# Hotel room delivery robot: product brief

**Who and why**
- The buyer leases service robots to hotels and keeps them running on site.
- Night staff lose time carrying meals and supplies to rooms. The robot takes them along corridors and through lifts.

**Carrying**
- Two orders a trip, 10 kg each; neither guest can reach the other's.
- Either order may be a 12-inch pizza box (320 mm square). At least 25 litres for one order and 35 for the other.
- No goods lower than 250 mm above the floor.
- A 1 litre spill must not reach the electrics.
- A shut door stays locked without power against 400 N.
- A moving door never presses a hand with more than 150 N, even after a control fault.

**Getting about**
- Indoors, on carpet and hard floors, at up to 1.5 m/s.
- Fits a 550 mm opening; at most 600 mm long and 1,100 mm high; turns round within a 650 mm circle.
- At most 75 kg empty.
- Crosses 20 mm sills and 30 mm gaps; climbs and holds on 1:12 ramps when loaded.
- Stops from full speed within 0.6 m, loaded, on a level dry floor.
- An 80 N sideways push at the top doesn't tip it empty.
- Runs 9 hours on a charge.

**Fits with**
- Our dock: two contacts 76 mm apart, 117 mm above the floor, 6 A.
- Lifts and room phones, by Wi-Fi or 4G.
- ISO 13482 for service robots.

**Business**
- 2,000 a year.
- Build cost at most €4,000.
- Battery or drive wheel changed on site in 30 minutes with hand tools.

**Design reasoning**

**What the lift and the ramp ask**

I plan for 63 kg empty, so 83 kg loaded. A 1:12 ramp pulls back with 83 × 9.81 × 0.083 = 68 N, and accelerating at 1 m/s² adds 83 N: 151 N in all. Stopping from 1.5 m/s in 0.6 m needs 1.9 m/s², or 156 N. The floor contact must therefore give well over 150 N.

**Drive wheels at mid-length**

Two driven wheels with castors steer without a steering gear. With the wheels at one end, the far corner would swing through a circle of about 860 mm. At mid-length, 320 mm apart, the circle is about 565 mm. Four castors stand at the corners, 334 mm apart lengthwise and 254 mm across.

The wheels are bought 152 mm hub servo motors. A separate motor, reducer and bearing set would mean more pieces and more assembly, which the €4,000 doesn't favour. Each gives 8 N m rated, so the pair pushes with 2 × 8 / 0.076 = 210 N. A spring-applied 8 N m brake in each hub gives the same without power.

**Keeping grip over a sill**

Six rigid contacts would leave the drive wheels hanging as the castors cross a sill, so the drive wheels are sprung. A trailing arm is simple, but its load changes with torque: with a 100 mm arm pivoted at axle height, 105 N of braking shifts the tyre load by 105 × 76 / 100 = 80 N. I use an aluminium carrier on two upright 16 mm posts with ball bushes instead. It travels 15 mm down and 26 mm up.

A 2.9 N/mm spring, fitted at 82 mm from 124 mm free, presses with 122 N. About 50 N of wheel and carrier weight brings each tyre to 173 N. At a friction of 0.6 the pair holds 208 N. More spring force would take load off the castors, which keep the robot upright in braking.

With one wheel at full bump and the other at full droop, the upper tyre carries about 450 N, including the anti-roll bar. On a 29 mm lever that bends the axle with 13 N m, or 32 MPa at its flats. A 5 mm anti-roll bar ties the two carriers with about 5 N/mm. It steadies a lean but still lets either wheel follow the floor while the other stays level.

A bare 75 mm castor needs 1.9 times its load to mount a 20 mm edge. That is over 400 N for the front pair, more than the tyres can push. The chosen castor has a shoe whose ramp rises at 25 degrees to 28 mm, which brings this to about 110 N plus friction.

**Two orders, two doors in one space**

Stacked cabins keep the footprint small. Their floors are at 284 and 558 mm. Inside they average 328 mm wide and about 375 mm deep, and give about 30 and 41 litres.

A hinged door as wide as the body would sweep 400 mm of corridor or lift. The doors slide instead: the lower one goes up behind the upper, and the upper comes down outside the lower, 15 mm further out. Each travels 270 mm into the other's place, so neither needs room outside the robot.

The price is a step. The upper door is 361 mm tall and the sill limits its stroke, so with its sponge edge it still stands 102 mm above its cabin's floor.

**Driving and locking the doors**

The guides of each door are about 350 mm apart. Driven from one side, 30 N at the far edge would put 10 N m on a carriage only 40 mm long. A hexagon cross shaft therefore drives a toothed belt on each side, and a steel yoke joins the door to both carriages.

The worm gearmotor holds a door without power. Its 0.8 N m slip clutch acts on a pulley of 9.55 mm pitch radius, so it slips at 84 N. The controller reverses the door at 30 N, well before that. A solenoid latch, rated at 500 N and locked without power, holds each shut door.

**Frame and covers at 2,000 a year**

At this volume a €40,000 mould adds €20 to each robot in its first year, so the covers and cabins are injection moulded: ABS for the body, PC for the lower door, and PC-ABS for the base and the upper door, which take knocks. The base splits at mid-length and each half is drawn lengthwise, so the scanner slots need no slides.

The chassis is laser-cut steel: a 5 mm bottom plate and two 4 mm decks on turned pillars. Extruded aluminium posts carry the upper cabin and the door rails. The end posts, door jambs and light boxes each serve both hands from one design, which saves tools and stock.

**Seeing, stopping and wiring**

Two planar scanners, a depth camera, ultrasonic sensors and floor sensors are bought. So are the computer, wheel driver, screen and battery. The latching stop button opens the drive relay and lets the wheel brakes close.

The battery, 25.6 V and 30 Ah, lies low between the wheels. Its sixteen 15 Ah cells, 33 mm across and 140 mm long, lie three wide, three high and two end to end: 99 × 99 × 280 mm in a case of 110 × 120 × 300 mm, with two places left for the protection board. A wider pack would meet the pillars, which stand 3 mm from it. Motor leads leave through the hollow axles with a free bow for the suspension. A power trunk and a data trunk climb the closed end, apart from each other. Each base shell's leads have a loop that lets the shell stand 100 mm off while they are plugged. The aerials sit under the plastic cap.

**Assembly and service**

1. Castors, battery tray and wheel driver go on the bottom plate.
2. Each spring strut is closed on the bench and clipped, so the deck goes on without spring load; the hub motors are clamped from below.
3. The sensor deck, electronics and body frame follow.
4. Then come the cabins, top drives, cap, doors and panels.
5. The battery slides in from the door end, and the base shells close last.

For a battery change the rear shell comes off. For a wheel, the front shell comes off to free its plugs, and four screws release the axle.

**Check against the brief**

- **Payload:** 10 kg in each of two separately locked cabins. Met by layout; load test to come.
- **Room for goods:** a 320 mm box fits; 30 and 41 litres, where 25 and 35 are asked. Met.
- **Lowest goods:** 284 mm, above the 250 mm limit. Met.
- **Size:** 507 mm long over contacts and stop button, 423 mm wide over screw heads, 975 mm high, within 600, 550 and 1,100 mm. Met.
- **Turning circle:** about 565 mm of the 650 mm allowed. Met.
- **Mass:** 63 kg planned; 60 mm more of three steel plates, for the wider base below, adds about 3 kg, so 66 kg, or 86 kg loaded. Under 75 kg: met, to be confirmed on the scales.
- **Speed:** 188 rpm gives 1.5 m/s. Met on hard floors; the drag on carpet, and the power it takes, must be measured before release.
- **Ramp:** 151 N needed, or 156 N at 86 kg, and 208 N of grip. Met at a friction of 0.6. At 0.4 the grip is only 138 N, so on ramps the controller accelerates at 0.7 m/s², which needs 130 N at 86 kg. Parked there it pulls with 70 N, which the brakes' 210 N and even 138 N of grip hold.
- **Stopping:** 208 / 83 = 2.5 m/s², so 0.45 m. To be tested. At a friction of 0.4 it would take about 0.67 m, and the empty robot nods. At 86 kg the two distances become 0.47 and 0.70 m, so wherever a braking trial on site shows a friction below 0.6, the controller keeps to 1.2 m/s, which takes 0.45 m at 0.4 and leaves some for reaction. Empty, it brakes at only 1.9 m/s², and a test must show that this stops the nod and that the spring brakes can't tip it.
- **Sills and gaps:** to be tested. A castor sinks 3 mm into a 30 mm gap. A 20 mm edge meets the tyre at 43 degrees, steeper than friction alone climbs, so it needs a run-up. After a reversal the castors swing round and their shoes lead again, within about ten times their 20 mm trail. Until then I expect only 10 mm, so the controller has it roll straight for 200 mm before a higher sill.
- **Sideways push:** missed. I estimate about 80 N once the lean on its springs is counted, so the narrow base leaves no margin. It must be 60 mm wider, with wheels and castors 30 mm further out on each side: 618 × 30 / 975 = 19 N more, for a width of 483 mm and a circle of about 600 mm. Still to be worked out are whether the cabins and doors widen too or stand on a shoulder, and the plates, shells, anti-roll bar and leads that follow. Then the push must be tested.
- **Running time:** with a 10% reserve, 30 × 25.6 × 0.9 / 65 = 10.6 hours. To be tested, as 65 W is an estimate; the robot may draw 18% more than I guess. A 24 Ah pack would leave 8.5 hours with that reserve, a miss.
- **Door force:** 84 N plus about 14 N of door weight, so 98 N against 150 N. Met for a steady press; impact to be tested.
- **Lock:** the latch is rated at 500 N; door, yoke and guides together to be tested.
- **Spill:** a 30 mm lip holds about 3 litres level and 1.5 on a ramp. Met by volume at rest or at steady speed. Accelerating uphill at 0.7 m/s² leaves only about 0.8 litres behind it, so a taller lip or a gentler start must be worked out; seals to be tested.
- **Dock:** contacts at 117 mm height and 76 mm spacing, on a lead for 6 A. Met.
- **Wireless, ISO 13482 and 30-minute service:** to be tested. ISO 13482 also needs a risk assessment, which is still to be made.
- **Volume:** moulding, extrusion and laser cutting suit 2,000 a year. Met.
- **Cost:** not costed. Bought hub motors, moulded covers and two-handed parts serve it, but a priced parts list must be set against the €4,000 before release.

Other weak spots: goods must be lifted over the open upper door, and the floor sensors look only 58 mm ahead of the castor contacts. At 2.5 m/s² that is enough to stop from about 0.5 m/s, so at speed the robot relies on its depth camera, as the planar scanners can't see a drop. Near mapped stairs, and wherever that camera sees no floor, the controller keeps to 0.3 m/s, which takes 28 mm to stop at a friction of 0.4.

The model that follows doesn't have the wider base yet, and that holds up its release.

design.py (build123d, millimetres) builds the pieces and their assembly, and ends with product, the parts list, where each made piece names the folder of its shop programs. Its other words: bodies: what moves as one, the first standing still; joins: how the copies of a body hold; joints: a tree, each at 0 in the pose drawn; stops: copies that meet at the end of a range; loops: pins that close a linkage; couples: gears, screws, belts and cables; rolls: how it runs on the floor; springs: their two ends; order: each copy with the way it comes from, and how far; show: about six seconds of the product at work; along: threaded on before the wire is fixed; carries: the load of its use; yearly: how many are made in a year; spec: the ratings, loads, sizes and flows of such a product; drives: what moves each axis; tools: tool points with their payload; harnesses: wires and cables with their ends, holds and runs, cut to length. Part 1 of 5:

FILE: design.py
"""Hotel delivery robot: a sprung differential base under two cabins with doors that slide past each other.

The doors are at -x, the closed end leads toward +x, and left is +y. Covers and frame plates have their origin
on the floor under the robot's middle, so their heights are heights above the floor.
"""
import math
from functools import cache

from build123d import *


# ---- Skin
HALF_L, HALF_W, CORNER_R, END_R = 245, 200, 76, 1400
BODY = (HALF_L, HALF_W, CORNER_R)
LOWER_DOOR, LOWER_DOOR_END = (230, 189, 68), -158
WALL, SEAM, DRAFT = 3, 0.6, 0.6
TAPER = math.tan(math.radians(DRAFT))
SKIRT_Z, SKIRT_RISE, BASE_TOP, SILL_TOP, DOOR_Z, CAP_Z, RIM_Z = 28, 5, 270, 284, 562, 905, 944
PANEL_X, DOOR_GAP, DOOR_LAP = 163, 1.2, 10
NOTCH_X, NOTCH_RISE = (-194, -222), 19
SOFT_T, SOFT_STUCK, SOFT_PROUD = 6, 5, 7  # sponge strip behind each edge that can meet a finger
SOFT_EDGES = {"Bottom soft edge": (LOWER_DOOR, SILL_TOP + DOOR_GAP + SOFT_PROUD), "Middle soft edge": (BODY, DOOR_Z)}  # the door's plan, the height of its lower edge
SOFT_END, TOP_SOFT_INSETS, TOP_SOFT_H = -PANEL_X - 2, (5, 10), 8  # the top strip passes 1.8 inside the cap's rim
BASE_HALF_W = 210
SHOULDER = [(217, BASE_HALF_W), (223, 209.4), (229, 207.8), (235, 205.7), (241, 203.6), (247, 202), (253, 201.4)]  # z, half width
CAP_ARCH = [(-252, 947), (-168, 963), (-84, 971), (0, 974.5), (84, 973.5), (168, 967), (252, 951)]  # x, z
CREASE_Y, CREASE_BLEND = 146, 12
SCREEN_AT, SCREEN_TILT, SCREEN_SIZE, GLASS_T, SCREEN_T = (-43, 0, 972), 2.5, (134, 240), 2.5, 10
TAPE_T, SCREEN_MODULE = 0.8, (126.5, 211)
DISC_X, DISC_D, DISC_DEPTH = 88, 96, 0.7
FRONT_SLOT = (36, 199, 231)  # distance of its back wall from the seam, floor, ceiling
REAR_SLOT, SLOT_BLEND = (121, 229, 249), 1.5
SCANNER_X, SCANNER_D = 182, 62
DEPTH_X, DEPTH_Z, DEPTH_L, DEPTH_HOLE_Y, DEPTH_TILT = 237, 251, 25.5, 22.5, 15  # the camera sees the floor from 0.26 m ahead
LIGHT_Z, LIGHT_H, LIGHT_X, LIGHT_Y, LIGHT_SLANT, LENS_T, LENS_GAP = 175, 23, 180, 74, 12, 1.7, 0.5
BOX_INSET, BOX_WALL, BOX_HALF_H, BOX_Y, BOX_TURN = 17, 2, 17, 68, 80  # the light box behind each lens: its back, wall, half height and both ends
LED_COUNT, LED_STRIP, LED_SIZE, LED_Y = 15, (125, 8, 0.4), (2.8, 3.5, 0.8), 77  # 2835 LEDs, 120 to the metre, 12 behind the lens
STOP_Z, STOP_DISH_D, STOP_SEAT_X, STOP_HOLE = 163, 48, 11 - HALF_L, 22.3  # IEC 60947-5-1 panel hole; the mushroom is still proud when it latches
RANGER_Z, RANGER_Y, RANGER_D = 206, 12.5, 11
FRONT_RANGER_Z = LIGHT_Z
SONAR_Z, SONAR_D, SONAR_TURN, SONAR_Y = 249, 16, 21, 104
SPEAKER_X, SPEAKER_Z, GRILLE_R, GRILLE_PITCH, GRILLE_D = -141, 124, 23, 6, 2
SWITCH_Z, SWITCH_TURN, SWITCH_D, KEY_X, KEY_L = 54, 37, 12, (-8, 8), 10
CONTACT_Y, CONTACT_Z, CONTACT_D, CONTACT_L, CONTACT_SEAT, CONTACT_BACK = 38, 117, 18, 13, HALF_L - 1.5, HALF_L - 5
SEAM_SCREW_Z, SEAM_SEAT_Y, SEAM_BACK_Y = (67, 211), 208.8, 206.8
BAND_SCREW_X, BAND_SCREW_Z, BAND_SEAT_Y, BAND_BACK_Y = 11, 265, 200.2, 198.2
SLOT_SCREW_Y, SLOT_SCREW_Z, ANGLE_T = 128, sum(REAR_SLOT[1:]) / 2, 3  # two screws in the rear slot's back wall hold that shell's top
SADDLE_BOSS, SADDLE_H, SADDLE_SEAT = (6.4, 2.4, 8), 7, 2  # across, core, long: a screwed tie saddle anchors each service loop
SADDLES = {"front lights": (1, 193, 212, 0), "charge": (1, -193, 212, 0), "sonars": (1, 148, 228, 90), "rear lights": (-1, 104, 237, 0), "switches": (-1, -104, 237, 0)}  # end, y, z, turn

# ---- Chassis
CLEAR = {3: 3.4, 4: 4.5, 5: 5.5, 6: 6.6, 8: 9}  # ISO 273 medium
PITCH = {3: 0.5, 4: 0.7, 5: 0.8, 6: 1, 8: 1.25}  # ISO 261 coarse
EDGE_BREAK, PILLAR_THREAD, POST_THREAD, CLAMP_THREAD = 0.5, 15, 15, 14
STUD_L, RELIEF_D, RELIEF_W, NUT_H, WASHER_T, LUG_T, TIE_MOUNT_H = 14, 4.6, 2, 3, 1.6, 0.8, 3.6
CLINCH_HOLE, STANDOFF_D, STANDOFF_L = 5.4, 4.2, 12  # self-clinching M4 nut and M3 standoff
STEP_D, STEP_HEAD, STEP_THREAD = 5, (10, 2.5), 5  # M4 shoulder screws: the shoulder seats on metal, so the head can't crush the plastic
PLATE_Z, PLATE_T, DECK_Z, DECK_T, FLOOR_Z, FLOOR_T, ROOF_Z, ROOF_T = 36, 5, 187, 4, 272, 4, 902, 3
PLATE_TOP, DECK_TOP, FLOOR_TOP, ROOF_TOP = PLATE_Z + PLATE_T, DECK_Z + DECK_T, FLOOR_Z + FLOOR_T, ROOF_Z + ROOF_T
SIDES, DOORS = (1, -1), (0, 1)


def paired(*points):
    """Each point on the left, followed by its mirror image on the right."""
    return [(x, side * y) for x, y in points for side in SIDES]


WHEEL_R, WHEEL_W, WHEEL_Y, HUB_R, AXLE_D, AXLE_FLATS, AXLE_BORE = 76, 50, 160, 66, 17, 15, 9
# Each wheel's carrier slides on two upright posts, so neither driving nor braking changes the tyre's load.
# A 25 mm ridge passes under the wheels while the casters stay down; the tyre is then still 10 under the deck.
DROOP, BUMP = -15, 26
CARRIER_Y, CARRIER_L, CARRIER_W, CARRIER_SOLE, CARRIER_TOP = 111, 124, 40, 74, 123.6
CARRIERS, CARRIER_FACE = paired((0, CARRIER_Y)), CARRIER_Y - CARRIER_W / 2
GROOVE_W = AXLE_D + 0.2
CLAMP_L, CLAMP_T, CLAMP_HOLES = 44, 8, paired((14, 10), (-14, 10))  # four M5 at 4 N m: 16 kN on the axle, 200 MPa in the clamp
CLAMP_Z = WHEEL_R - AXLE_FLATS / 2 - CLAMP_T
GUIDE_D, GUIDE_SPOTS, CLIP_D, CLIP_T, CLIP_GROOVE_W, CLIP_Z = 16, [(42, 0), (-42, 0)], 12, 1.3, 1.5, PLATE_TOP + 2.7  # DIN 6799
BUSH_D, BUSH_L, BUSH_PLAY, CIRCLIP = 28, 70, 0.02, (26.6, 33, 1.5)  # LM16LUU in H7; DIN 471: groove, outside, thickness
BUSH_SPAN = 53  # LM16LUU over its grooves, +0/-0.3: the carrier, +/-0.05 in height, fits between the circlips of the shortest
CIRCLIP_Z = (CARRIER_SOLE - CIRCLIP[2], CARRIER_SOLE + BUSH_SPAN - 2 * CIRCLIP[2])
BUSH_Z = CIRCLIP_Z[0] - (BUSH_L - BUSH_SPAN) / 2
BRIDGE, BRIDGE_HOLES = (114, 38, 5), [(23, 0), (-23, 0)]
BRIDGE_Z = DECK_Z - BRIDGE[2]
BUFFER_D, BUFFER_BORE, DROOP_BUFFER, BUMP_BUFFER = 28, GUIDE_D - 0.2, BUSH_Z + DROOP - CLIP_Z - CLIP_T, BRIDGE_Z - BUSH_Z - BUSH_L - BUMP
SPRING_D, SPRING_WIRE, SPRING_COILS, SPRING_FREE, SPRING_POCKET, SPIGOT = 34, 3, 9.5, 124, (35, 23.6), (25, 6)
SPRING_Z = CARRIER_TOP - SPRING_POCKET[1]
SPRING_L = BRIDGE_Z - SPRING_Z
# An anti-roll bar of spring wire under the battery ties the carriers with 5 N/mm: it steadies a lean, and with one tyre on a mat the other still grips.
# The carriers' faces locate its ends sideways
BAR_D, BAR_X, BAR_Y, BAR_ARM, BAR_BEND, BAR_TIP_Y, BAR_TIP_Z, BAR_PLAY = 5, -92, 66, 75, 15, CARRIER_FACE - 1, CARRIER_SOLE, 0.6
BAR_BUSH, BAR_BUSH_L, BAR_CLAMP_W, BAR_CLAMP_T, BAR_CLAMP_HOLES = 14, 18, 15, 1.5, [(16, 0), (-16, 0)]
BAR_Z, BAR_BUSHES = PLATE_TOP + BAR_BUSH / 2, paired((BAR_X, BAR_Y - BAR_BEND - BAR_BUSH_L / 2))
BAR_GUIDE_T, BAR_GUIDE_SCREW_X, BAR_GUIDE_SCREW_Z, BAR_GUIDE_THREAD, BAR_GUIDE_HOLE = 10, -23, (94, 116), 11, 6.1
SHOULDER_THREAD = 9.5  # ISO 7379, shoulder 6


def bar_lean(rise=0):
    """The slope of the bar's arms when the carriers have risen so far."""
    return math.degrees(math.asin((BAR_TIP_Z + rise - BAR_Z) / BAR_ARM))


def bar_tip_x(rise=0):
    return BAR_X + BAR_ARM * math.cos(math.radians(bar_lean(rise)))


BAR_SLOT = (bar_tip_x(BUMP) - 2, bar_tip_x(DROOP) + 1)
CASTER_X, CASTER_Y, CASTER_R, CASTER_W, CASTER_H, CASTER_TRAIL, CASTER_PLATE_T = 167, 127, 37.5, 24, 95, 20, 2.5
CASTER_ROOM = 64  # the wheel sweeps a radius of 58
CASTER_RACE, CASTER_SHOE = (CASTER_H - 13, CASTER_H - 7), [(2, 7), (48, 28)]  # the shoe's ramp lifts the wheel onto a ridge
CASTERS = [(CASTER_X, CASTER_Y, 0), (-CASTER_X, CASTER_Y, 90), (-CASTER_X, -CASTER_Y, 180), (CASTER_X, -CASTER_Y, 270)]  # x, y, turn of the bracket
CASTER_HOLES, BRACKET_T, BRACKET_LEG, BRACKET_FEET = paired((22, 22), (-22, 22)), 5, (-50, -4), [(-83, -41), (-83, -13), (-41, -83), (-13, -83)]
CLIFF_CASTERS, CLIFF_EAR = (0, 3, 1, 2), (38, 38)  # each floor sensor looks down 58 ahead of its caster's contact, and 38 outboard of it
PILLAR_D, LOWER_PILLARS, UPPER_PILLARS = 14, paired((100, 180), (-100, 180), (88, 65)), paired((-107, 150), (24, 175), (98, 42))
BATTERY, TRAY_T, TRAY_W, TRAY_HOLES, PAD_T, BED_T = (300, 110, 120), 5, 64, paired((90, 18), (-70, 18)), 3, 12
TRAY_END = BAR_X + BAR_BUSH / 2 + 3
BATTERY_Z, BATTERY_STOP_HOLES, END_PAD_Z = PLATE_TOP + TRAY_T + BED_T, paired((-176, 18)), 80
STRAP_X, STRAP_W, STRAP_T, STRAP_FOOT_Y = (38, -38), 30, 2, 68
STRAP_PLAY, PAD_SQUEEZE = 0.5, 0.5  # the battery slides freely under the straps; only its stop squeezes felt
DRIVER_X, DRIVER_Z, DRIVER, DRIVER_HOLES = BATTERY[0] / 2 + PAD_T - PAD_SQUEEZE + TRAY_T, 118, (32, 108, 104), [(y, z) for y in (20, -20) for z in (59, -59)]
FAN_X, FAN_SIZE, FAN_T, FAN_HOLES = 192, 50, 15, paired((20, 20))
COMPUTER_X, COMPUTER, COMPUTER_HOLES = -60, (104, 96, 40), paired((35, 54), (-35, 54))
BOARD_T = 1.6
POWER_BOARD = ((-35, -116, DECK_Z + STANDOFF_L), (120, 100))  # middle of the underside, size
MOTION_BOARD = ((-35, 112, DECK_Z + STANDOFF_L), (110, 84))
DOOR_BOARD = ((130, 0, ROOF_Z + STANDOFF_L), (84, 120))
GROMMET_HOLE, DECK_GROMMETS, FLOOR_GROMMETS = 30, paired((62, 76), (-142, 84)), paired((205, 106))
SCANNER_HOLES = [(22 * math.cos(math.radians(a)), 22 * math.sin(math.radians(a))) for a in (0, 120, 240)]
RISER_H, RISER_T, RISER_FOOT_Y = 20, 2, 48
STRIP_Y, STRIP_HOLES = 182, paired((5.5, 188), (-5.5, 188))  # the strip's flange begins outboard of the tread
SPEAKER_BACK_Y, SPEAKER_HOLE_X, SPEAKER_FOOT_Y = -174, (16, -16), -158
SHELL_SCREW_X, SHELL_SCREW_Y = HALF_L - 15, 45
LEDGE_Z = SKIRT_Z + SKIRT_RISE * (SHELL_SCREW_X - 2) / HALF_L

# ---- Body
POST_Y, POST_EDGE_Y, POST_BOSS, FIN_T = 169.5, 196.5, 11, 4
FRONT_POST_X, REAR_POST_X = (-157, -82, -12, 8), (110, 128, 160)
GUARD_Y, GUARD_T, GUARD_RIB = 182, 2, 12  # above and below the jamb, the post's guard and the side panel's rib shut the way to the drives
# A steel jamb backs the side panel's edge over the yokes' stroke: it is 1.5 from the upper yoke, and leaves a slot of 5 beside the lower door.
JAMB_T, JAMB_X, JAMB_Z, JAMB_FOOT = 3, (1 - PANEL_X, -136, -110), (358, 740), 22
JAMB_SCREWS = [(x, z) for x in (JAMB_X[1] + 6, JAMB_X[2] - 6) for z in (JAMB_Z[0] - 15, JAMB_Z[1] + 15)]
POST_SCREWS = paired(*[(x, POST_Y + POST_BOSS / 2) for x in (FRONT_POST_X[1] + POST_BOSS / 2, FRONT_POST_X[2] - POST_BOSS / 2,
                                                              REAR_POST_X[1] + POST_BOSS / 2, REAR_POST_X[2] - POST_BOSS / 2)])
SHELF_TOP, SHELF_T, SHELF_SCREW_X, SHELF_SCREW_Z = 552, 2, (-143, -2, 119), 539
MOUTH = (208, 195, 90)
LINER_HALF_W, LINER_BACK, LINER_R, LINER_FACET, CAMERA_TILT = 166, 177, 18, 52, 30  # a 12-inch pizza box, 320 square, lies flat
LIP_H, LIP_L, SEAL_T = 30, 12, 0.8  # with sealed screws, each floor holds 3 litres; goods are lifted over the lip, and over the open upper door
LOWER_CABIN = (SILL_TOP, 530, FLOOR_TOP, 4, 544)  # floor, ceiling, what it stands on, lip below, top of the lip above: 30 litres
UPPER_CABIN = (558, 896, SHELF_TOP, 13.4, 926)  # 41 litres
CABINS = (LOWER_CABIN, UPPER_CABIN)
LINER_FEET, LINER_RIBS, LAMP_Y, FITTING_D, FITTING_L = paired((-150, 115), (140, 115)), (-130, -65, 0, 65, 120), 60, 12, 14
BACK_X, BACK_T, BACK_HOLES, TIE_Y, TIE_Z = 184, 2, paired((197, 62)), 108, (325, 455, 585, 715, 845)
TAB_Z, TAB_W, TAB_SCREW_Z, SIDE_TAB_X, SIDE_TAB_Y, END_TAB_X, END_TAB_Y = 255, 22, 262, (108, -108), 190, HALF_L - 13, 66
CAMERA_FOOT_HOLES, SHELL_FOOT_HOLES = paired((197, 12)), paired((19 - REAR_SLOT[0], 5.5))
HOOK_X, HOOK_H, HOOK_INSET = (-135, -60, 60, 135), 6, (3.3, 5.7)
CATCH_X, CATCH_Z, CATCH_T, PANEL_DROP = 144, (348, 793), 2.4, 9  # a side panel goes on low, and slides up behind the heads of four studs
CATCHES = [(way * CATCH_X, z) for way in SIDES for z in CATCH_Z]
SILL_SCREWS = paired((-214, 70), (-196, 156))
CAP_SCREWS = paired((-182, 100), (216, 40))
AERIALS, AERIAL_Z = [(50, 1), (120, 1), (50, -1)], 926  # x, side

# ---- Door drives; pairs of sizes are (lower door, upper door)
DOOR_TRAVEL, RAIL_Z, RAIL_X, SEAT_Y = 270, 570, (-126, -59), (174.5, 180.5)
YOKE_Z = (RAIL_Z - DOOR_TRAVEL / 2, RAIL_Z + DOOR_TRAVEL / 2)
CATCH_STEP = POST_EDGE_Y - STEP_HEAD[1] - SEAT_Y[0]
RAIL_L, RAIL_W, RAIL_H, RAIL_PITCH, RAIL_SCREW_Z, RAIL_END = 310, 9, 6.5, 20, (-110, -50, 50, 110), 150  # MGN9
RAIL_SEAT, SET_SCREW_Z = 3, -8
BLOCK_L, BLOCK_W, BLOCK_H, BLOCK_THREAD, BLOCK_HOLES = 40, 20, 10, 3, paired((7.5, 8), (-7.5, 8))  # MGN9H
BUMPER_D, BUMPER_H = 12, 7
BUMPER_Z = [way * (DOOR_TRAVEL + BLOCK_L + BUMPER_D) / 2 for way in (-1, 1)]
PULLEY_TEETH, BELT_PITCH, BELT_L, BELT_W, BELT_T = 20, 3, 1200, 6, 1.3  # HTD 3M; the belt is drawn by its back, the pulleys by their tips
PITCH_R = PULLEY_TEETH * BELT_PITCH / (2 * math.pi)
TIP_R = PITCH_R - 0.38
SHAFT_X, SHAFT_Z = tuple(x + 30 for x in RAIL_X), 926
IDLER_Z, IDLER_THROW = SHAFT_Z - (BELT_L - PULLEY_TEETH * BELT_PITCH) / 2, 1
BELT_Y = tuple(y + 5 for y in SEAT_Y)
GRIP_X, GRIP_HOLES = tuple(x - TIP_R - BELT_T / 2 for x in SHAFT_X), [(5.5, 0), (-5.5, 0)]
GRIP_BACK, GRIP_H, SHAFT_PLAY = 2, 8.5, 0.01
SHAFT_HEX, SHAFT_D, SHAFT_SHOULDER, SHAFT_END, SHAFT_FLAT, SHAFT_FLAT_L = 10, 8, 158, 191, 3.5, 22
BEARING_D, BEARING_W, BEARING_LIP = 22, 7, 1.5  # F608
BEARING_SEAT = BEARING_D - 0.01  # M7; the shaft's shoulder keeps the flange on its seat
PEDESTAL_X, PEDESTAL_L, PEDESTAL_FOOT_T, PEDESTAL_HOLES = sum(SHAFT_X) / 2, 104, 4, [(14, -13), (-14, -13)]
PEDESTAL_Y = SHAFT_SHOULDER + 0.2 + BEARING_LIP
GEARBOX_W, GEARBOX_HOLES, MOUNT_T, MOUNT_HOLES = 30, [(x, z) for x in (-12, 30) for z in (14, -8)], 2, [(-12, 32), (28, 32)]
SHIM_T = 0.5  # ISO 7089 M3
YOKE_T, YOKE_H, YOKE_BOSSES = 2, 60, [(y, z) for y in (80, -80) for z in (18, -18)]
YOKE_PATH = ([(-218, 126), (-191, 171), (-155, SEAT_Y[0] + BLOCK_H + YOKE_T / 2)], [(-233, 127), (-215, 170), (-176, SEAT_Y[1] + BLOCK_H + YOKE_T / 2)])
END_SWITCH_X, SWITCH_LEAD_X = (-144, -76), (-135, -60)  # the left post senses the bottom of both strokes, the right post the top
END_SWITCH_Z = {1: YOKE_Z[0] - YOKE_H / 2 + 2, -1: YOKE_Z[1] + YOKE_H / 2 - 2}
END_SWITCH_H, END_SWITCH_HOLE_Z, END_SWITCH_TOP, ECCENTRIC_L, ECCENTRIC_HEAD, ECCENTRIC_D = 7.1, 12, 21.8, 10, 2, (7.96, 12)
# A shut door is locked: a pin in a tab of its yoke lies behind the sprung bolt of an electric latch on the left post.
LATCH_PINS = [(RAIL_X[door] + 11, YOKE_Z[door] + way * 45) for door, way in zip(DOORS, (-1, 1))]  # x, z
LATCH_X, LATCH_Z, LATCH_T, LATCH_HOLES, LATCH_STROKE = (-24, 6), (-32, 10), 8, [(-19, -26), (1, -26)], 5  # about the pin, which comes in from +z
PIN_D, PIN_L, PIN_TAB = 4, 8, 16


# ---- Sketches and features that many pieces share

BASED = (Align.CENTER, Align.CENTER, Align.MIN)
HANGING = (Align.CENTER, Align.CENTER, Align.MAX)


def level(z):
    return Plane.XY.offset(z)


def across(x):
    """A plane across the robot: its x is the robot's y, its y is up, its normal is +x."""
    return Plane.YZ.offset(x)


def along(y):
    """A plane along the robot: its x is the robot's x, its y is up, its normal is -y."""
    return Plane.XZ.offset(-y)


def facing(point, axis):
    """The place of a round piece whose z points along axis."""
    return Plane(point, z_dir=axis).location


def block(xs, ys, zs):
    """A box between two values on each axis."""
    return Solid.make_box(*(abs(b - a) for a, b in (xs, ys, zs)), Plane((min(xs), min(ys), min(zs))))


def rod(point, axis, d, length, draft=0):
    """A round bar from point along axis, which narrows by draft degrees."""
    start = Plane(point, z_dir=axis)
    if draft:
        return Solid.make_cone(d / 2, d / 2 - length * math.tan(math.radians(draft)), length, start)
    return Solid.make_cylinder(d / 2, length, start)


def prism(plane, corners, amount, radius=0):
    """A polygon on plane, extruded along the plane's normal."""
    with BuildPart() as part:
        with BuildSketch(plane) as outline:
            Polygon(*corners, align=None)
            if radius:
                fillet(outline.vertices(), radius)
        extrude(amount=amount, dir=plane.z_dir)
    return part.part


def cut(*tools):
    add(list(tools), mode=Mode.SUBTRACT)


def punch(points, d):
    """Round holes in the open sketch."""
    with Locations(*points):
        Circle(d / 2, mode=Mode.SUBTRACT)


def window(points, w, h, r=1):
    """Rectangular openings in the open sketch."""
    with Locations(*points):
        RectangleRounded(w, h, r, mode=Mode.SUBTRACT)


def turned(*profile):
    """A solid of revolution about z through (radius, z) corners."""
    with BuildPart() as part:
        with BuildSketch(Plane.XZ):
            Polygon(*profile, align=None)
        revolve(axis=Axis.Z)
    return part.part


def tapped(point, axis, d, depth):
    """A blind thread, with the tap drill's run-out and point below it."""
    core = (d - PITCH[d]) / 2
    end = depth + 3 * PITCH[d]
    return facing(point, axis) * turned((0, 0), (d / 2, 0), (d / 2, depth), (core, depth), (core, end), (0, end + 0.6 * core))


def bent(plane, path, t, width):
    """Sheet of thickness t along a centre line on plane, half its width to each side; each inside radius is t."""
    points = [Vector(p) for p in path]
    ways = [(b - a).normalized() for a, b in zip(points, points[1:])]
    pairs = list(zip([ways[0], *ways], [*ways, ways[-1]]))
    mitres = [Vector(-(a + b).Y, (a + b).X) * (t / 2 / (1 + a.dot(b))) for a, b in pairs]
    left, right = [p + m for p, m in zip(points, mitres)], [p - m for p, m in zip(points, mitres)]
    with BuildPart() as part:
        with BuildSketch(plane.offset(-width / 2)) as section:
            Polygon(*right, *left[::-1], align=None)
            for (a, b), l, r in list(zip(pairs, left, right))[1:-1]:
                for corner, radius in zip((l, r) if a.cross(b).Z > 0 else (r, l), (t, 2 * t)):
                    fillet(section.vertices().sort_by_distance(corner)[0], radius)
        extrude(amount=width, dir=plane.z_dir)
    return part.part


def corner_centre(shape=BODY):
    half_l, half_w, r = shape
    return Vector(half_l - END_R + math.sqrt((END_R - r) ** 2 - (half_w - r) ** 2), half_w - r)


def on_corner(turn, inset=0, shape=BODY):
    """The point of the front left corner whose normal is turn degrees from +x."""
    return corner_centre(shape) + Vector(shape[2] - inset, 0).rotate(Axis.Z, turn)


def end_turn(shape=BODY):
    """Where the bowed end runs into the corner."""
    return math.degrees(math.asin((shape[1] - shape[2]) / (END_R - shape[2])))


def flipped(point, x=1, y=1):
    return Vector(point.X * x, point.Y * y, point.Z)


def corner_spot(turn, z, end, side):
    """A point on the skin of one corner, and the outward normal there."""
    return flipped(on_corner(turn), end, side) + Vector(0, 0, z), flipped(Vector(1, 0).rotate(Axis.Z, turn), end, side)


def plan(inset=0, shape=BODY):
    """The robot from above: straight sides, round corners and slightly bowed ends."""
    corner = [on_corner(turn, inset, shape) for turn in (end_turn(shape), 45, 90)]
    with BuildSketch() as outline:
        with BuildLine():
            for way in SIDES:
                ThreePointArc(flipped(corner[0], way, -1), (way * (shape[0] - inset), 0), flipped(corner[0], way))
                Line(flipped(corner[2], 1, way), flipped(corner[2], -1, way))
                for side in SIDES:
                    ThreePointArc(*[flipped(p, way, side) for p in corner])
        make_face()
    return outline.sketch


def column(inset, z0, z1, shape=BODY):
    with BuildPart() as part:
        extrude(Pos(0, 0, z0) * plan(inset, shape), z1 - z0, dir=(0, 0, 1))
    return part.part


def band(insets, xs, ys, zs, shape=BODY):
    """The part of a wall between two insets of the plan that lies in a box."""
    with BuildPart() as part:
        add(column(insets[0], *zs, shape))
        cut(column(insets[1], *zs, shape))
        add(block(xs, ys, zs), mode=Mode.INTERSECT)
    return part.part


def end_rib(z, depth, end, shape=BODY):
    """A level, drafted rib behind the bowed face of a door or of the end panel."""
    root, tip = end * shape[0], end * (shape[0] - 36)
    with BuildPart() as part:
        add(prism(along(HALF_W), [(root, z - 0.95), (root, z + 0.95), (tip, z + 0.55), (tip, z - 0.55)], 2 * HALF_W))
        add(column(WALL / 2, z - 2, z + 2, shape), mode=Mode.INTERSECT)
        cut(Pos(-end * depth, 0) * column(WALL, z - 2, z + 2, shape))
    return part.part


# ---- Base shells: both are drawn from the mould along x

def base_section(z, half_w, inset):
    """Half of the base at one height: the side bellies out over the wheel, and meets the seam with draft."""
    corner = [on_corner(turn, inset) for turn in (end_turn(), 45, 80)]
    start, lean = Vector(-inset, half_w - inset + inset * TAPER), math.tan(math.radians(10))
    knee_x = (corner[2].Y + corner[2].X * lean - half_w + inset) / (lean - TAPER)
    triangle = [start, Vector(knee_x, half_w - inset - knee_x * TAPER), corner[2]]
    weights = [(triangle[k - 1] - triangle[k - 2]).length for k in range(3)]
    joint = sum((p * w for p, w in zip(triangle, weights)), Vector()) / sum(weights)  # two arcs meet smoothly at the incentre
    with BuildSketch(level(z)) as section:
        with BuildLine():
            for side in SIDES:
                TangentArc(flipped(start, 1, side), flipped(joint, 1, side), tangent=(1, -side * TAPER))
                TangentArc(flipped(corner[2], 1, side), flipped(joint, 1, side), tangent=(-1, side * lean))
                ThreePointArc(*[flipped(p, 1, side) for p in corner])
            ThreePointArc(flipped(corner[0], 1, -1), (HALF_L - inset, 0), corner[0])
            Line(start, flipped(start, 1, -1))
        make_face()
    return section.sketch.face()


def scanner_slot(slot, grow):
    """The recess that a scanner looks through; a wedge behind the scanner hides pillars and cables."""
    back, floor, ceiling = slot[0] - grow, slot[1] - grow, slot[2] + grow
    far, nose, neck = HALF_L + 10, SCANNER_X - 30, SCANNER_D / 2 + 3 - 1.35 * grow
    root = neck + 0.9 * (nose - back + 1)
    with BuildPart() as part:
        add(prism(along(BASE_HALF_W + 5), [(back, floor), (far, floor - (far - back) * TAPER), (far, ceiling + (far - back) * TAPER), (back, ceiling)], 2 * BASE_HALF_W + 10))
        cut(prism(level(floor - 5), [(back - 1, -root - 4), (nose, -neck - 4), (nose, neck + 4), (back - 1, root + 4)], ceiling - floor + 10))
    return part.part


def scanner_notch(slot):
    """The opening in the wedge's nose and the slot's floor, by which the shell slides over the scanner."""
    nose, half = SCANNER_X - 30, SCANNER_D / 2 + 1.5
    with BuildPart() as part:
        with BuildSketch(level(slot[1] - 8)):
            Polygon((nose - 8, -half - 1), (SCANNER_X, -half), (SCANNER_X, half), (nose - 8, half + 1), align=None)
            with Locations((SCANNER_X, 0)):
                Circle(half)
        extrude(amount=12)
        cut(scanner_slot(slot, 0))
    return part.part


@cache
def base_body(end, inset):
    """One half of the base as a solid (inset 0), or the room inside it (inset WALL)."""
    slot = FRONT_SLOT if end > 0 else REAR_SLOT
    with BuildPart() as part:
        extrude(base_section(SKIRT_Z - WALL, BASE_HALF_W, inset), SHOULDER[0][0] - SKIRT_Z + WALL, dir=(0, 0, 1))
        loft([base_section(z, half_w, inset) for z, half_w in SHOULDER])
        extrude(base_section(*SHOULDER[-1], inset), BASE_TOP + inset - SHOULDER[-1][0], dir=(0, 0, 1))
        cut(scanner_slot(slot, inset))
        if inset:
            add(scanner_notch(slot))
            ledge = [(SHELL_SCREW_X - 8, -SHELL_SCREW_Y - 15), (HALF_L, -SHELL_SCREW_Y - 30), (HALF_L, SHELL_SCREW_Y + 30), (SHELL_SCREW_X - 8, SHELL_SCREW_Y + 15)]
            cut(prism(level(SKIRT_Z - 5), ledge, PLATE_Z - SKIRT_Z + 5))
        else:
            inside = [e for f in part.faces().filter_by(GeomType.PLANE).filter_by_position(Axis.Z, slot[1] - WALL, slot[2] + WALL) if f.center().X > 1 for e in f.edges()]
            fillet([e for e in inside if sum(e.is_same(other) for other in inside) == 1], SLOT_BLEND)
            split(bisect_by=Plane((0, 0, SKIRT_Z), z_dir=(-SKIRT_RISE, 0, HALF_L)))
    return part.part if end > 0 else part.part.rotate(Axis.Z, 180)


def light_window(grow=0):
    """The front left light's opening: it widens toward the end, and both its tips are slanted."""
    low, high, far = LIGHT_Z - LIGHT_H / 2 - grow, LIGHT_Z + LIGHT_H / 2 + grow, HALF_L + 20
    x, y = LIGHT_X - grow, LIGHT_Y - grow
    with BuildPart() as part:
        add(prism(along(HALF_W + 20), [(x + LIGHT_SLANT, low), (far, low - 1), (far, high + 1), (x - 2, high)], HALF_W, 4 + grow))
        add(prism(across(LIGHT_X - 20), [(y - 3, low - 2), (HALF_W + 30, low - 2), (HALF_W + 30, high + 2), (y + 6, high + 2)], 100, 8 + grow), mode=Mode.INTERSECT)
    return part.part


def to_corner(shape, end, side):
    """A shape of the front left corner, carried to another corner."""
    shape = shape if end == side else shape.mirror(Plane.XZ)
    return shape if end > 0 else shape.rotate(Axis.Z, 180)


def grille_pins():
    """A round patch of holes in staggered rows."""
    spots = [(i + j / 2, j * math.sqrt(3) / 2) for i in range(-4, 5) for j in range(-4, 5)]
    return [rod((SPEAKER_X + u * GRILLE_PITCH, -BASE_HALF_W - 5, SPEAKER_Z + v * GRILLE_PITCH), (0, 1, 0), GRILLE_D, 19)
            for u, v in spots if math.hypot(u, v) * GRILLE_PITCH < GRILLE_R]


def saddle_seat(name):
    """The tip of a tie saddle's boss, behind the back wall of a scanner slot; its x runs along the cable."""
    end, y, z, turn = SADDLES[name]
    back = (FRONT_SLOT if end > 0 else REAR_SLOT)[0]
    return Plane((end * (back - WALL - SADDLE_BOSS[2]), y, z), x_dir=Vector(0, 0, 1).rotate(Axis.X, turn), z_dir=(-end, 0, 0))


def shell_pads(end):
    """What stands into the room: the saddles' bosses, and seats for the contacts or the back of the stop button's dish."""
    outside, core, length = SADDLE_BOSS
    boss = turned((core / 2, 0), (core / 2 - 0.1, -length - 1), (outside / 2 + 0.1, -length - 1), (outside / 2, 0))
    bosses = [saddle_seat(name).location * boss for name, (on, *_) in SADDLES.items() if on == end]
    if end > 0:
        return bosses + [rod((CONTACT_BACK + 4, side * CONTACT_Y, CONTACT_Z), (-1, 0, 0), CONTACT_D + 6, 4, 10) for side in SIDES]
    return bosses + [rod((-HALF_L, 0, STOP_Z), (1, 0, 0), STOP_DISH_D + 2 * WALL, HALF_L + STOP_SEAT_X + WALL, 12)]


def shell_windows(end):
    """Openings and recesses that the cavity forms."""
    rebated = light_window() - (column(LENS_T, 0, BASE_TOP) - light_window(-2.5))
    lights = [to_corner(rebated, end, side) for side in SIDES]
    eyes = [rod((end * (HALF_L + 1), side * RANGER_Y, FRONT_RANGER_Z if end > 0 else RANGER_Z), (-end, 0, 0), RANGER_D, 5) for side in SIDES]
    if end > 0:
        with BuildPart() as camera:
            with BuildSketch(across(HALF_L - 6)), Locations((0, DEPTH_Z)):
                SlotOverall(84, 18)
            extrude(amount=10)
        return [*lights, *eyes, camera.part, *[rod((x, side * CONTACT_Y, CONTACT_Z), (1, 0, 0), d, 12) for side in SIDES
                                               for x, d in ((CONTACT_SEAT, CONTACT_D + 0.4), (CONTACT_BACK - 1, CLEAR[6]))]]
    with BuildPart() as crease:
        for grow, mode in ((0.6, Mode.ADD), (-0.6, Mode.SUBTRACT)):
            add(prism(across(-HALF_L - 2), [(-44 - grow, 128 - grow), (44 + grow, 128 - grow), (92 + 2 * grow, 190), (-92 - 2 * grow, 190)], 8, 10), mode=mode)
        cut(column(0.5, 100, 200), block((-250, -230), (-100, 100), (LIGHT_Z - LIGHT_H / 2 - 4, 200)))
    return [*lights, *eyes, crease.part, rod((-HALF_L - 1, 0, STOP_Z), (1, 0, 0), STOP_DISH_D, HALF_L + 1 + STOP_SEAT_X, 12),
            rod((STOP_SEAT_X - 1, 0, STOP_Z), (1, 0, 0), STOP_HOLE, WALL + 2),
            *[rod((-REAR_SLOT[0] - 1, side * SLOT_SCREW_Y, SLOT_SCREW_Z), (1, 0, 0), CLEAR[4] + 0.3, WALL + 2) for side in SIDES]]


def shell_side_holes(end, side):
    """What the slide on that side forms: half of each seam screw's seat, the band screw's seat, the speaker's grille."""
    out = (0, side, 0)
    holes = [rod((0, side * y, z), out, d, 12) for z in SEAM_SCREW_Z for y, d in ((SEAM_SEAT_Y, 11), (SEAM_BACK_Y - 1, CLEAR[5]))]
    if end > 0:
        holes += [rod((BAND_SCREW_X, side * y, BAND_SCREW_Z), out, d, 12) for y, d in ((BAND_SEAT_Y, 6.2), (BAND_BACK_Y - 1, CLEAR[3]))]
    return holes + (grille_pins() if end < 0 and side < 0 else [])


def end_spot(y, z):
    """A point on the closed end's bowed face, and the outward normal there."""
    normal = Vector(math.sqrt(END_R ** 2 - y ** 2), y) / END_R
    return Vector(HALF_L - END_R, 0, z) + normal * END_R, normal


SONAR_SPOTS = [spot for side in SIDES for spot in (corner_spot(SONAR_TURN, SONAR_Z, 1, side), end_spot(side * SONAR_Y, SONAR_Z))]
SWITCH_SPOT = corner_spot(SWITCH_TURN, SWITCH_Z, -1, -1)


def shell_drillings(end):
    """Holes drilled in a jig after moulding: point, way in, diameter."""
    keys = [(SWITCH_SPOT[0] + SWITCH_SPOT[1].rotate(Axis.Z, 90) * x, SWITCH_SPOT[1]) for x in KEY_X]
    spots = [(spot, SONAR_D) for spot in SONAR_SPOTS] if end > 0 else [(key, SWITCH_D) for key in keys]
    return [(point, -normal, d) for (point, normal), d in spots] + [(Vector(end * SHELL_SCREW_X, side * SHELL_SCREW_Y, LEDGE_Z), Vector(0, 0, 1), CLEAR[4]) for side in SIDES]


def base_shell(end):
    with BuildPart() as shell:
        add(base_body(end, 0))
        cut(base_body(end, WALL).cut(*shell_pads(end)), block((-SEAM / 2, SEAM / 2), (-250, 250), (0, 300)))
        cut(*shell_windows(end))
        cut(*shell_side_holes(end, 1), *shell_side_holes(end, -1))
        cut(*[rod(point - way, way, d, WALL + 3) for point, way, d in shell_drillings(end)])
    return shell.part


def make_front_shell():
    return base_shell(1)


def make_rear_shell():
    return base_shell(-1)


def light_layer(insets, grow):
    with BuildPart() as part:
        add(band(insets, (PANEL_X, HALF_L), (0, HALF_W), (LIGHT_Z - 25, LIGHT_Z + 25)))
        add(light_window(grow), mode=Mode.INTERSECT)
    return part.part


def light_lens(side):
    """An opal pane that is bonded flush into the shell's rebate; the gap round it takes the gate's vestige."""
    with BuildPart() as lens:
        add(light_layer((0, LENS_T), -LENS_GAP))
        if side < 0:
            mirror(about=Plane.XZ, mode=Mode.REPLACE)
    return lens.part


def make_light_lens_a():
    return light_lens(1)


def make_light_lens_b():
    return light_lens(-1)


def light_station(run, inset):
    """An upright plane across the front left light, at that distance along its inset from the middle of the end; its x points inward."""
    bowed = (END_R - inset) * math.radians(end_turn())
    if run < bowed:
        point, normal = end_spot(END_R * math.sin(run / (END_R - inset)), LIGHT_Z)
    else:
        point, normal = corner_spot(end_turn() + math.degrees((run - bowed) / (CORNER_R - inset)), LIGHT_Z, 1, 1)
    return Plane(point - normal * inset, x_dir=-normal, z_dir=normal.rotate(Axis.Z, 90))


def light_sweep(section, y, turn):
    """A section of (inset, height) corners, carried along the bowed end from y and round the front left corner up to turn degrees."""
    point, normal = corner_spot(end_turn(), LIGHT_Z, 1, 1)
    with BuildPart() as part:
        for centre, way, angle in (((HALF_L - END_R, 0), -1, end_turn() - math.degrees(math.asin(y / END_R))), (corner_centre(), 1, turn - end_turn())):
            with BuildSketch(Plane(point, x_dir=-normal, z_dir=normal.rotate(Axis.Z, 90))):
                Polygon(*section, align=None)
            revolve(axis=Axis(centre, (0, 0, way)), revolution_arc=angle)
    return part.part


def light_trough(wall):
    """The light box as a solid (wall 0), or the room inside it."""
    rim, back = BOX_HALF_H - wall, BOX_INSET - wall
    narrow = rim - 0.05 * (back - WALL)
    return light_sweep([(WALL, -rim), (back, -narrow), (back, narrow), (WALL, rim)], BOX_Y + wall, BOX_TURN - math.degrees(wall / (CORNER_R - BOX_INSET / 2)))


def light_notch():
    """The lead's way out through the box's inner end."""
    point, normal = end_spot(BOX_Y - 1, LIGHT_Z)
    return prism(Plane(point, x_dir=-normal, z_dir=normal.rotate(Axis.Z, 90)), [(0, -2.6), (BOX_INSET - BOX_WALL, -2), (BOX_INSET - BOX_WALL, 2), (0, 2.6)], BOX_WALL + 2)


BOX_PLACE = Rot(0, 0, BOX_TURN / 2)  # the light box opens toward its own +x


def make_light_box():
    """A white trough, cemented round the window: it carries the LED strip and mixes its light. Upside down it fits the other hand"""
    with BuildPart() as box:
        add(BOX_PLACE.inverse() * light_trough(0))
        cut(*[BOX_PLACE.inverse() * tool for tool in (light_trough(BOX_WALL), light_notch())])
    return box.part


def make_light_strip(side):
    """Its sticky back lies on the light box's back wall."""
    (length, width, t), back = LED_STRIP, BOX_INSET - BOX_WALL
    start = (END_R - back) * math.asin(LED_Y / END_R)
    with BuildPart() as strip:
        add(light_sweep([(back - t, -width / 2), (back, -width / 2), (back, width / 2), (back - t, width / 2)], LED_Y, light_station(start + length, back).x_dir.get_angle(Vector(-1, 0))))
        with Locations(*[light_station(start + (k + 0.5) * length / LED_COUNT, back).location * Pos(-t / 2, 0) for k in range(LED_COUNT)]):
            Box(LED_SIZE[2] + t / 2, *LED_SIZE[:2], align=(Align.MAX, Align.CENTER, Align.CENTER))
        if side < 0:
            mirror(about=Plane.XZ, mode=Mode.REPLACE)
    return strip.part


# ---- Body covers

def make_sill():
    with BuildPart() as sill:
        loft([Pos(0, 0, BASE_TOP + SEAM) * plan(), Pos(0, 0, SILL_TOP) * plan(0.3)], ruled=True)
        fillet(sill.edges().group_by(Axis.Z)[-1], 2.5)
        loft([Pos(0, 0, BASE_TOP) * plan(WALL), Pos(0, 0, SILL_TOP - WALL) * plan(WALL + 0.3)], ruled=True, mode=Mode.SUBTRACT)
        add([rod((x, y, SILL_TOP - 1), (0, 0, -1), 8.5, SILL_TOP - 1 - FLOOR_TOP, 1) for x, y in SILL_SCREWS])
        cut(block((-PANEL_X - SEAM, 250), (-250, 250), (0, 300)), column(-SEAM, BASE_TOP, 300, MOUTH) & block((-250, 0), (-POST_Y, POST_Y), (0, 300)))
        cut(*[rod((x, y, BASE_TOP), (0, 0, 1), CLEAR[4], 20) for x, y in SILL_SCREWS])
    return sill.part


def panel_relief():
    """A pocket that clears the body deck's tab for the band screw"""
    return block((-24, 24), (HALF_W - WALL - 1, BAND_BACK_Y + 0.3), (BASE_TOP - 1, FLOOR_TOP + PANEL_DROP + 2))


def catch_throat(x, z):
    """The room for the head of the stud at x, z, with a lead-in at the top; it widens toward the panel's edge and beyond."""
    inner = HALF_W - WALL
    with BuildPart() as throat:
        for out in (-TAB_W / 2 - 1, 60):
            face, root = POST_EDGE_Y - STEP_HEAD[1] - 0.1 - out * TAPER, z - 6 - out * TAPER
            with BuildSketch(across(x + math.copysign(1, x) * out)):
                Polygon((face, root), (inner, root), (inner, z + 4.5 + out * TAPER), (face - 1.5, z + 4.5 + out * TAPER), (face, z + 1.5 + out * TAPER), align=None)
        loft(ruled=True)
    return throat.part


def panel_catch(x, z):
    """A forked hook for the stud at x, z"""
    inner, back = HALF_W - WALL, POST_EDGE_Y - STEP_HEAD[1] - CATCH_T
    with BuildPart() as catch:
        add(prism(across(x - TAB_W / 2), [(inner, z - 8), (inner, z + 3.6), (back, z + 3.5), (back, z - 7.9)], TAB_W))
        cut(catch_throat(x, z))
        cut(prism(along(inner - 1), [(x - 3, z - 3), (x + 3, z - 3), (x + 3.4, z + 6), (x - 3.4, z + 6)], 6, 2))
    return catch.part


def make_side_panel():
    """Drawn on the left. Its hooks go up behind the cap, its catches behind the posts' studs, and its tabs are screwed behind the base shells."""
    low, high, inner = BASE_TOP + SEAM, CAP_Z - SEAM, HALF_W - WALL
    tab = [(inner + 1, low), (SIDE_TAB_Y + WALL, low - 0.1), (SIDE_TAB_Y + WALL, TAB_Z), (SIDE_TAB_Y, TAB_Z), (SIDE_TAB_Y, low + 2), (inner + 1, low + 2.2)]
    hook_y = [HALF_W - inset for inset in HOOK_INSET]
    hook = [(inner + 1, high), (hook_y[0], high), (hook_y[0], high + HOOK_H - 2), (hook_y[0] - 1, high + HOOK_H), (hook_y[1], high + HOOK_H), (hook_y[1], high - 2), (inner + 1, high - 2.2)]
    with BuildPart() as panel:
        add(block((-PANEL_X, PANEL_X), (inner, HALF_W), (low, high)))
        add([prism(across(x - TAB_W / 2), tab, TAB_W) for x in SIDE_TAB_X])
        add([prism(across(x - TAB_W / 2), hook, TAB_W) for x in HOOK_X])
        with BuildSketch(along(inner)):  # ribs, clear of the posts and yokes
            with Locations((0, (low + high) / 2)):
                with GridLocations(14, 1, 2, 1):
                    Rectangle(1.8, high - low - 40)
                with GridLocations(1, 80, 1, 8):
                    Rectangle(14, 1.8)
        extrude(amount=9, taper=1)
        with BuildSketch(along(inner)):
            for start, end in ((low + 18, CATCH_Z[0] - 10), (JAMB_Z[1] + JAMB_T + PANEL_DROP + 1, CATCH_Z[1] - 10), (CATCH_Z[1] + 10, high - 10)):
                with Locations(*[(way * (FRONT_POST_X[0] + GUARD_T + 1), (start + end) / 2) for way in SIDES]):
                    Rectangle(1.8, end - start)
        extrude(amount=GUARD_RIB, taper=1)
        add([panel_catch(x, z) for x, z in CATCHES])
        cut(panel_relief())
        cut(*[rod((x, SIDE_TAB_Y - 1, TAB_SCREW_Z), (0, 1, 0), CLEAR[4], 6) for x in SIDE_TAB_X])
    return panel.part


def make_end_panel():
    low, high = BASE_TOP + SEAM, CAP_Z - SEAM
    tab = [(HALF_L - 3, low), (END_TAB_X + WALL, low - 0.1), (END_TAB_X + WALL, TAB_Z), (END_TAB_X, TAB_Z), (END_TAB_X, low + 2), (HALF_L - 3, low + 2.2)]
    with BuildPart() as panel:
        add(band((0, WALL), (PANEL_X + SEAM, 250), (-250, 250), (low, high)))
        add([band((1, HOOK_INSET[1]), (200, 250), (-110, 110), (high - 2, high)), band(HOOK_INSET, (200, 250), (-110, 110), (high, high + HOOK_H))])
        add([prism(along(side * END_TAB_Y + TAB_W / 2), tab, TAB_W) for side in SIDES])
        add([end_rib(z, 7, 1) for z in range(320, 880, 90)])
        cut(*[rod((END_TAB_X - 1, side * END_TAB_Y, TAB_SCREW_Z), (1, 0, 0), CLEAR[4], 6) for side in SIDES])
    return panel.part


def yoke_face(door):
    """The x of the face on which that door's bosses lie."""
    return YOKE_PATH[door][0][0] - YOKE_T / 2


def door_inside(door, shape):
    """A ledge behind the lower soft edge, and bosses for the brass inserts"""
    seats = [(yoke_face(door), y, YOKE_Z[door] + z) for y, z in YOKE_BOSSES]
    add([end_rib(z + SOFT_STUCK + 0.95, SOFT_T, -1, shape) for on, z in SOFT_EDGES.values() if on == shape])
    add([rod(seat, (-1, 0, 0), 8, 7, -1) for seat in seats])
    cut(*[rod(seat, (-1, 0, 0), 4, 6) for seat in seats])

def fender_ribs(low, high):
    """Upright ribs that stand prouder than the lower door's yoke; their ramps ease a leaning load back as the door rises"""
    root, tip = -LOWER_DOOR[0], yoke_face(0) + YOKE_T + 2
    under, over = (YOKE_Z[0] + way * (YOKE_H / 2 + 0.7) for way in (-1, 1))
    with BuildPart() as ribs:
        add([prism(level(low), [(root, y - 0.9), (tip, y - 0.65), (tip, y + 0.65), (root, y + 0.9)], high - low) for y in range(-120, 121, 24)])
        with BuildSketch(along(HALF_W)):
            Polygon((root, over), (tip, over + 0.3), (tip, high - 60), (root, high), align=None)
            Polygon((root, low), (tip, low + 0.3), (tip, under - 15), (tip - 3, under - 0.3), (root, under), align=None)
        extrude(amount=2 * HALF_W, mode=Mode.INTERSECT)
        add(column(WALL / 2, low, high, LOWER_DOOR), mode=Mode.INTERSECT)
    return ribs.part


def make_soft_edge(shape, z):
    """A plain strip, stuck inside the door's lower edge against its ledge."""
    with BuildPart() as strip:
        add(band((WALL, WALL + SOFT_T), (-250, SOFT_END), (-250, 250), (z - SOFT_PROUD, z + SOFT_STUCK), shape))
    return strip.part


def under_top_ledge(rise, draft=-TAPER, corner_rise=0, spread=0):
    """All that lies under a face which follows the upper door's top edge down both ramps, and is drawn along x."""
    centre, z = corner_centre(), CAP_Z - DOOR_GAP + SOFT_PROUD - TOP_SOFT_H + rise
    foot, knee = (on_corner(math.degrees(math.acos((-x - centre.X) / (CORNER_R - WALL / 2))), sum(TOP_SOFT_INSETS) / 2).Y + spread for x in NOTCH_X)
    half = [(HALF_W, z - 30), (HALF_W, z + corner_rise), (foot, z + corner_rise), (knee, z + NOTCH_RISE)]
    with BuildPart() as part:
        with BuildSketch(across(-HALF_L)):
            Polygon(*half, *[(-y, z) for y, z in half[::-1]], align=None)
        extrude(amount=HALF_L - PANEL_X, dir=(1, 0, draft))
    return part.part


def along_top_edge(insets, over, under):
    with BuildPart() as part:
        add(band(insets, (-250, SOFT_END), (-250, 250), (CAP_Z - 20, RIM_Z)))
        add(over, mode=Mode.INTERSECT)
        cut(under)
    return part.part


def make_top_soft_edge():
    """A plain strip that stands on its sticky side on the door's ledge, from one end of the top edge to the other."""
    return along_top_edge(TOP_SOFT_INSETS, under_top_ledge(TOP_SOFT_H, spread=2), under_top_ledge(0))


def door_notch(drop):
    """All that lies under the cap's lower edge at the door end, lowered by drop."""
    z = CAP_Z - drop
    return prism(along(250), [(-PANEL_X - DOOR_GAP, DOOR_Z), (-PANEL_X - DOOR_GAP, z), (NOTCH_X[0], z), (NOTCH_X[1], z + NOTCH_RISE), (-260, z + NOTCH_RISE), (-260, DOOR_Z)], 500)


def make_upper_door():
    with BuildPart() as door:
        add(band((0, WALL), (-250, 0), (-250, 250), (DOOR_Z - 10, RIM_Z)))
        add(door_notch(DOOR_GAP), mode=Mode.INTERSECT)
        add([end_rib(z, 5, -1) for z in (630, 775, 845)])
        add(along_top_edge((WALL - 0.5, TOP_SOFT_INSETS[1]), under_top_ledge(0), under_top_ledge(-1.9, TAPER, -1.1)))
        door_inside(1, BODY)
    return door.part


def make_lower_door():
    low, high = SOFT_EDGES["Bottom soft edge"][1], DOOR_Z + DOOR_LAP
    with BuildPart() as door:
        add(band((0, WALL), (-250, LOWER_DOOR_END), (-250, 250), (low, high), LOWER_DOOR))
        add(fender_ribs(low + SOFT_STUCK + 0.8, high))
        door_inside(0, LOWER_DOOR)
    return door.part


def cap_section(x, z, drop):
    """Across the cap: a level top, and a facet that falls from a soft crease to the rim on each side."""
    fall = (z - RIM_Z) / (HALF_W - CREASE_Y)
    edge, crease = Vector(HALF_W + 10, RIM_Z - 10 * fall - drop), Vector(CREASE_Y, z - drop)
    blend = [crease + Vector(CREASE_BLEND, -CREASE_BLEND * fall), crease, crease - Vector(CREASE_BLEND, 0)]
    foot = Vector(edge.X, CAP_Z - 20)
    with BuildSketch(across(x)) as section:
        with BuildLine():
            Polyline(flipped(blend[0], -1), flipped(edge, -1), flipped(foot, -1), foot, edge, blend[0])
            Bezier(*blend)
            Line(blend[2], flipped(blend[2], -1))
            Bezier(*[flipped(p, -1) for p in blend[::-1]])
        make_face()
    return section.sketch.face()


def cap_arch(drop):
    with BuildPart() as part:
        loft([cap_section(x, z, drop) for x, z in CAP_ARCH])
    return part.part


@cache
def cap_body(inset):
    """The cap as a solid (inset 0), or the room under it (inset WALL)."""
    with BuildPart() as part:
        add(cap_arch(inset * 1.05))
        loft([Pos(0, 0, CAP_Z - inset) * plan(inset), Pos(0, 0, CAP_Z + 80) * plan(inset + 80 * TAPER)], ruled=True, mode=Mode.INTERSECT)
        skirt = [e for f in part.faces() if abs(f.normal_at().Z) < 0.1 for e in f.edges()]
        fillet([e for e in skirt if e.bounding_box().min.Z > RIM_Z - 10], 4 - inset)
    return part.part


SCREEN_PLACE = Pos(SCREEN_AT) * Rot(0, -SCREEN_TILT, 0)


def screen_step(grow, z0, z1, size=SCREEN_SIZE):
    """A frustum about the screen that widens upward, between two heights measured from the glass's face."""
    with BuildPart() as part:
        with BuildSketch(level(z0)):
            RectangleRounded(size[0] + 2 * grow, size[1] + 2 * grow, 3 + grow if size == SCREEN_SIZE else 1)
        extrude(amount=z1 - z0, taper=-SCREEN_TILT - 2)
    return SCREEN_PLACE * part.part


def cap_inside():
    """The screen's ledge, and the screw bosses"""
    bosses = [Pos(x, y, ROOF_TOP) * turned((3, 0), (5.2, 0), (5.9, 70), (2.4, 70), (3, 8)) for x, y in CAP_SCREWS]
    return [screen_step(WALL, -GLASS_T - TAPE_T - WALL, 5), *bosses]


def cap_recesses():
    seat = -GLASS_T - TAPE_T
    return [screen_step(0.3, seat, 6), screen_step(0.4, seat - WALL - 1, 0, SCREEN_MODULE), rod((DISC_X, 0, RIM_Z), (0, 0, 1), DISC_D, 40) - cap_arch(DISC_DEPTH)]


def make_top_cap():
    with BuildPart() as cap:
        add(cap_body(0))
        cut(cap_body(WALL).cut(*cap_inside()))
        cut(*cap_recesses(), door_notch(0))
    return cap.part


# ---- Chassis

def on_bracket(caster, point):
    """A point of a caster bracket, on the bottom plate."""
    x, y, turn = caster
    return Vector(x, y) + Vector(point).rotate(Axis.Z, turn)


def board_holes(board):
    """The four M3 holes of a board, about its middle."""
    length, width = board[1]
    return paired((length / 2 - 4.5, width / 2 - 4.5), (4.5 - length / 2, width / 2 - 4.5))


def shifted(points, origin):
    return [(origin[0] + x, origin[1] + y) for x, y in points]


FOOT_HOLES = [tuple(on_bracket(caster, point))[:2] for caster in CASTERS for point in BRACKET_FEET]
CLIFF_SPOTS = [tuple(on_bracket(CASTERS[k], CLIFF_EAR))[:2] for k in CLIFF_CASTERS]
GUIDES, BRIDGE_SCREWS = ([p for middle in CARRIERS for p in shifted(spots, middle)] for spots in (GUIDE_SPOTS, BRIDGE_HOLES))
BAR_CLAMP_SCREWS = [p for middle in BAR_BUSHES for p in shifted(BAR_CLAMP_HOLES, middle)]
STRAP_HOLES = paired(*[(x, STRAP_FOOT_Y) for x in STRAP_X])
SHELL_HOLES = paired((SHELL_SCREW_X, SHELL_SCREW_Y), (-SHELL_SCREW_X, SHELL_SCREW_Y))
SHELL_BRACKETS = paired((0, SLOT_SCREW_Y))
SHELL_FOOT_SCREWS = [p for middle in SHELL_BRACKETS for p in shifted(SHELL_FOOT_HOLES, middle)]
RISER_HOLES = paired((-SCANNER_X, RISER_FOOT_Y))
SPEAKER_FOOT_HOLES = [(SPEAKER_X + x, SPEAKER_FOOT_Y) for x in SPEAKER_HOLE_X]
DECK_STANDOFFS = [p for board in (POWER_BOARD, MOTION_BOARD) for p in shifted(board_holes(board), board[0])]
ROOF_STANDOFFS = shifted(board_holes(DOOR_BOARD), DOOR_BOARD[0])


def make_bottom_plate():
    with BuildPart() as plate:
        with BuildSketch(level(PLATE_Z)):
            add(plan(WALL + 2))
            RectangleRounded(200, 2 * (SEAM_BACK_Y - DECK_T - 3), 6)
            RectangleRounded(40, 2 * (SEAM_BACK_Y - DECK_T), 2)  # backs the seam strips
            window(paired((0, WHEEL_Y)), 2 * WHEEL_R + 2, WHEEL_W + 8, 10)
            window(paired((0, CARRIER_Y + 8)), CLAMP_L + 4, CARRIER_W + 24, 5)  # the clamp is unscrewed, and the motor drops out, from below
            for x, y, turn in CASTERS:
                with Locations(Pos(x, y) * Rot(0, 0, turn) * Pos(CASTER_ROOM, CASTER_ROOM)):
                    RectangleRounded(3.2 * CASTER_ROOM, 3.2 * CASTER_ROOM, 10, mode=Mode.SUBTRACT)
                punch([(x, y)], 2 * CASTER_ROOM)
            with Locations((FAN_X, 0)), GridLocations(11, 1, 3, 1):
                SlotOverall(36, 5.5, rotation=90, mode=Mode.SUBTRACT)
            punch(GUIDES + LOWER_PILLARS, CLEAR[6])
            punch(FOOT_HOLES + TRAY_HOLES, CLEAR[5])
            punch(STRAP_HOLES + BATTERY_STOP_HOLES, 5)
            punch(SHELL_HOLES + BAR_CLAMP_SCREWS + shifted(FAN_HOLES, (FAN_X, 0)), 4)
        extrude(amount=PLATE_T)
    return plate.part


def make_caster_bracket():
    """A corner table about the swivel axis: two legs at right angles, each with a tapped foot, and an ear for the floor sensor."""
    t, leg, (near, far), (ear, _) = BRACKET_T, -CASTER_ROOM - BRACKET_T / 2, BRACKET_LEG, CLIFF_EAR
    path = [(-40, CASTER_H + t / 2), (leg, CASTER_H + t / 2), (leg, PLATE_TOP + t / 2), (leg - 26, PLATE_TOP + t / 2)]
    half = [(far, near), (32, -32), (32, 18), (ear + 11, ear - 3), (ear + 11, ear + 4)]
    with BuildPart() as bracket:
        add(prism(level(CASTER_H), [(near, near), *half, *[(y, x) for x, y in half[::-1]]], t))
        add([bent(plane((near + far) / 2), path, t, far - near) for plane in (along, across)])
        cut(*[rod((x, y, CASTER_H), (0, 0, 1), 5, t) for x, y in CASTER_HOLES], rod((*CLIFF_EAR, CASTER_H), (0, 0, 1), FITTING_D, t))
        cut(*[rod((x, y, PLATE_TOP), (0, 0, 1), 5, t) for x, y in BRACKET_FEET])
    return bracket.part
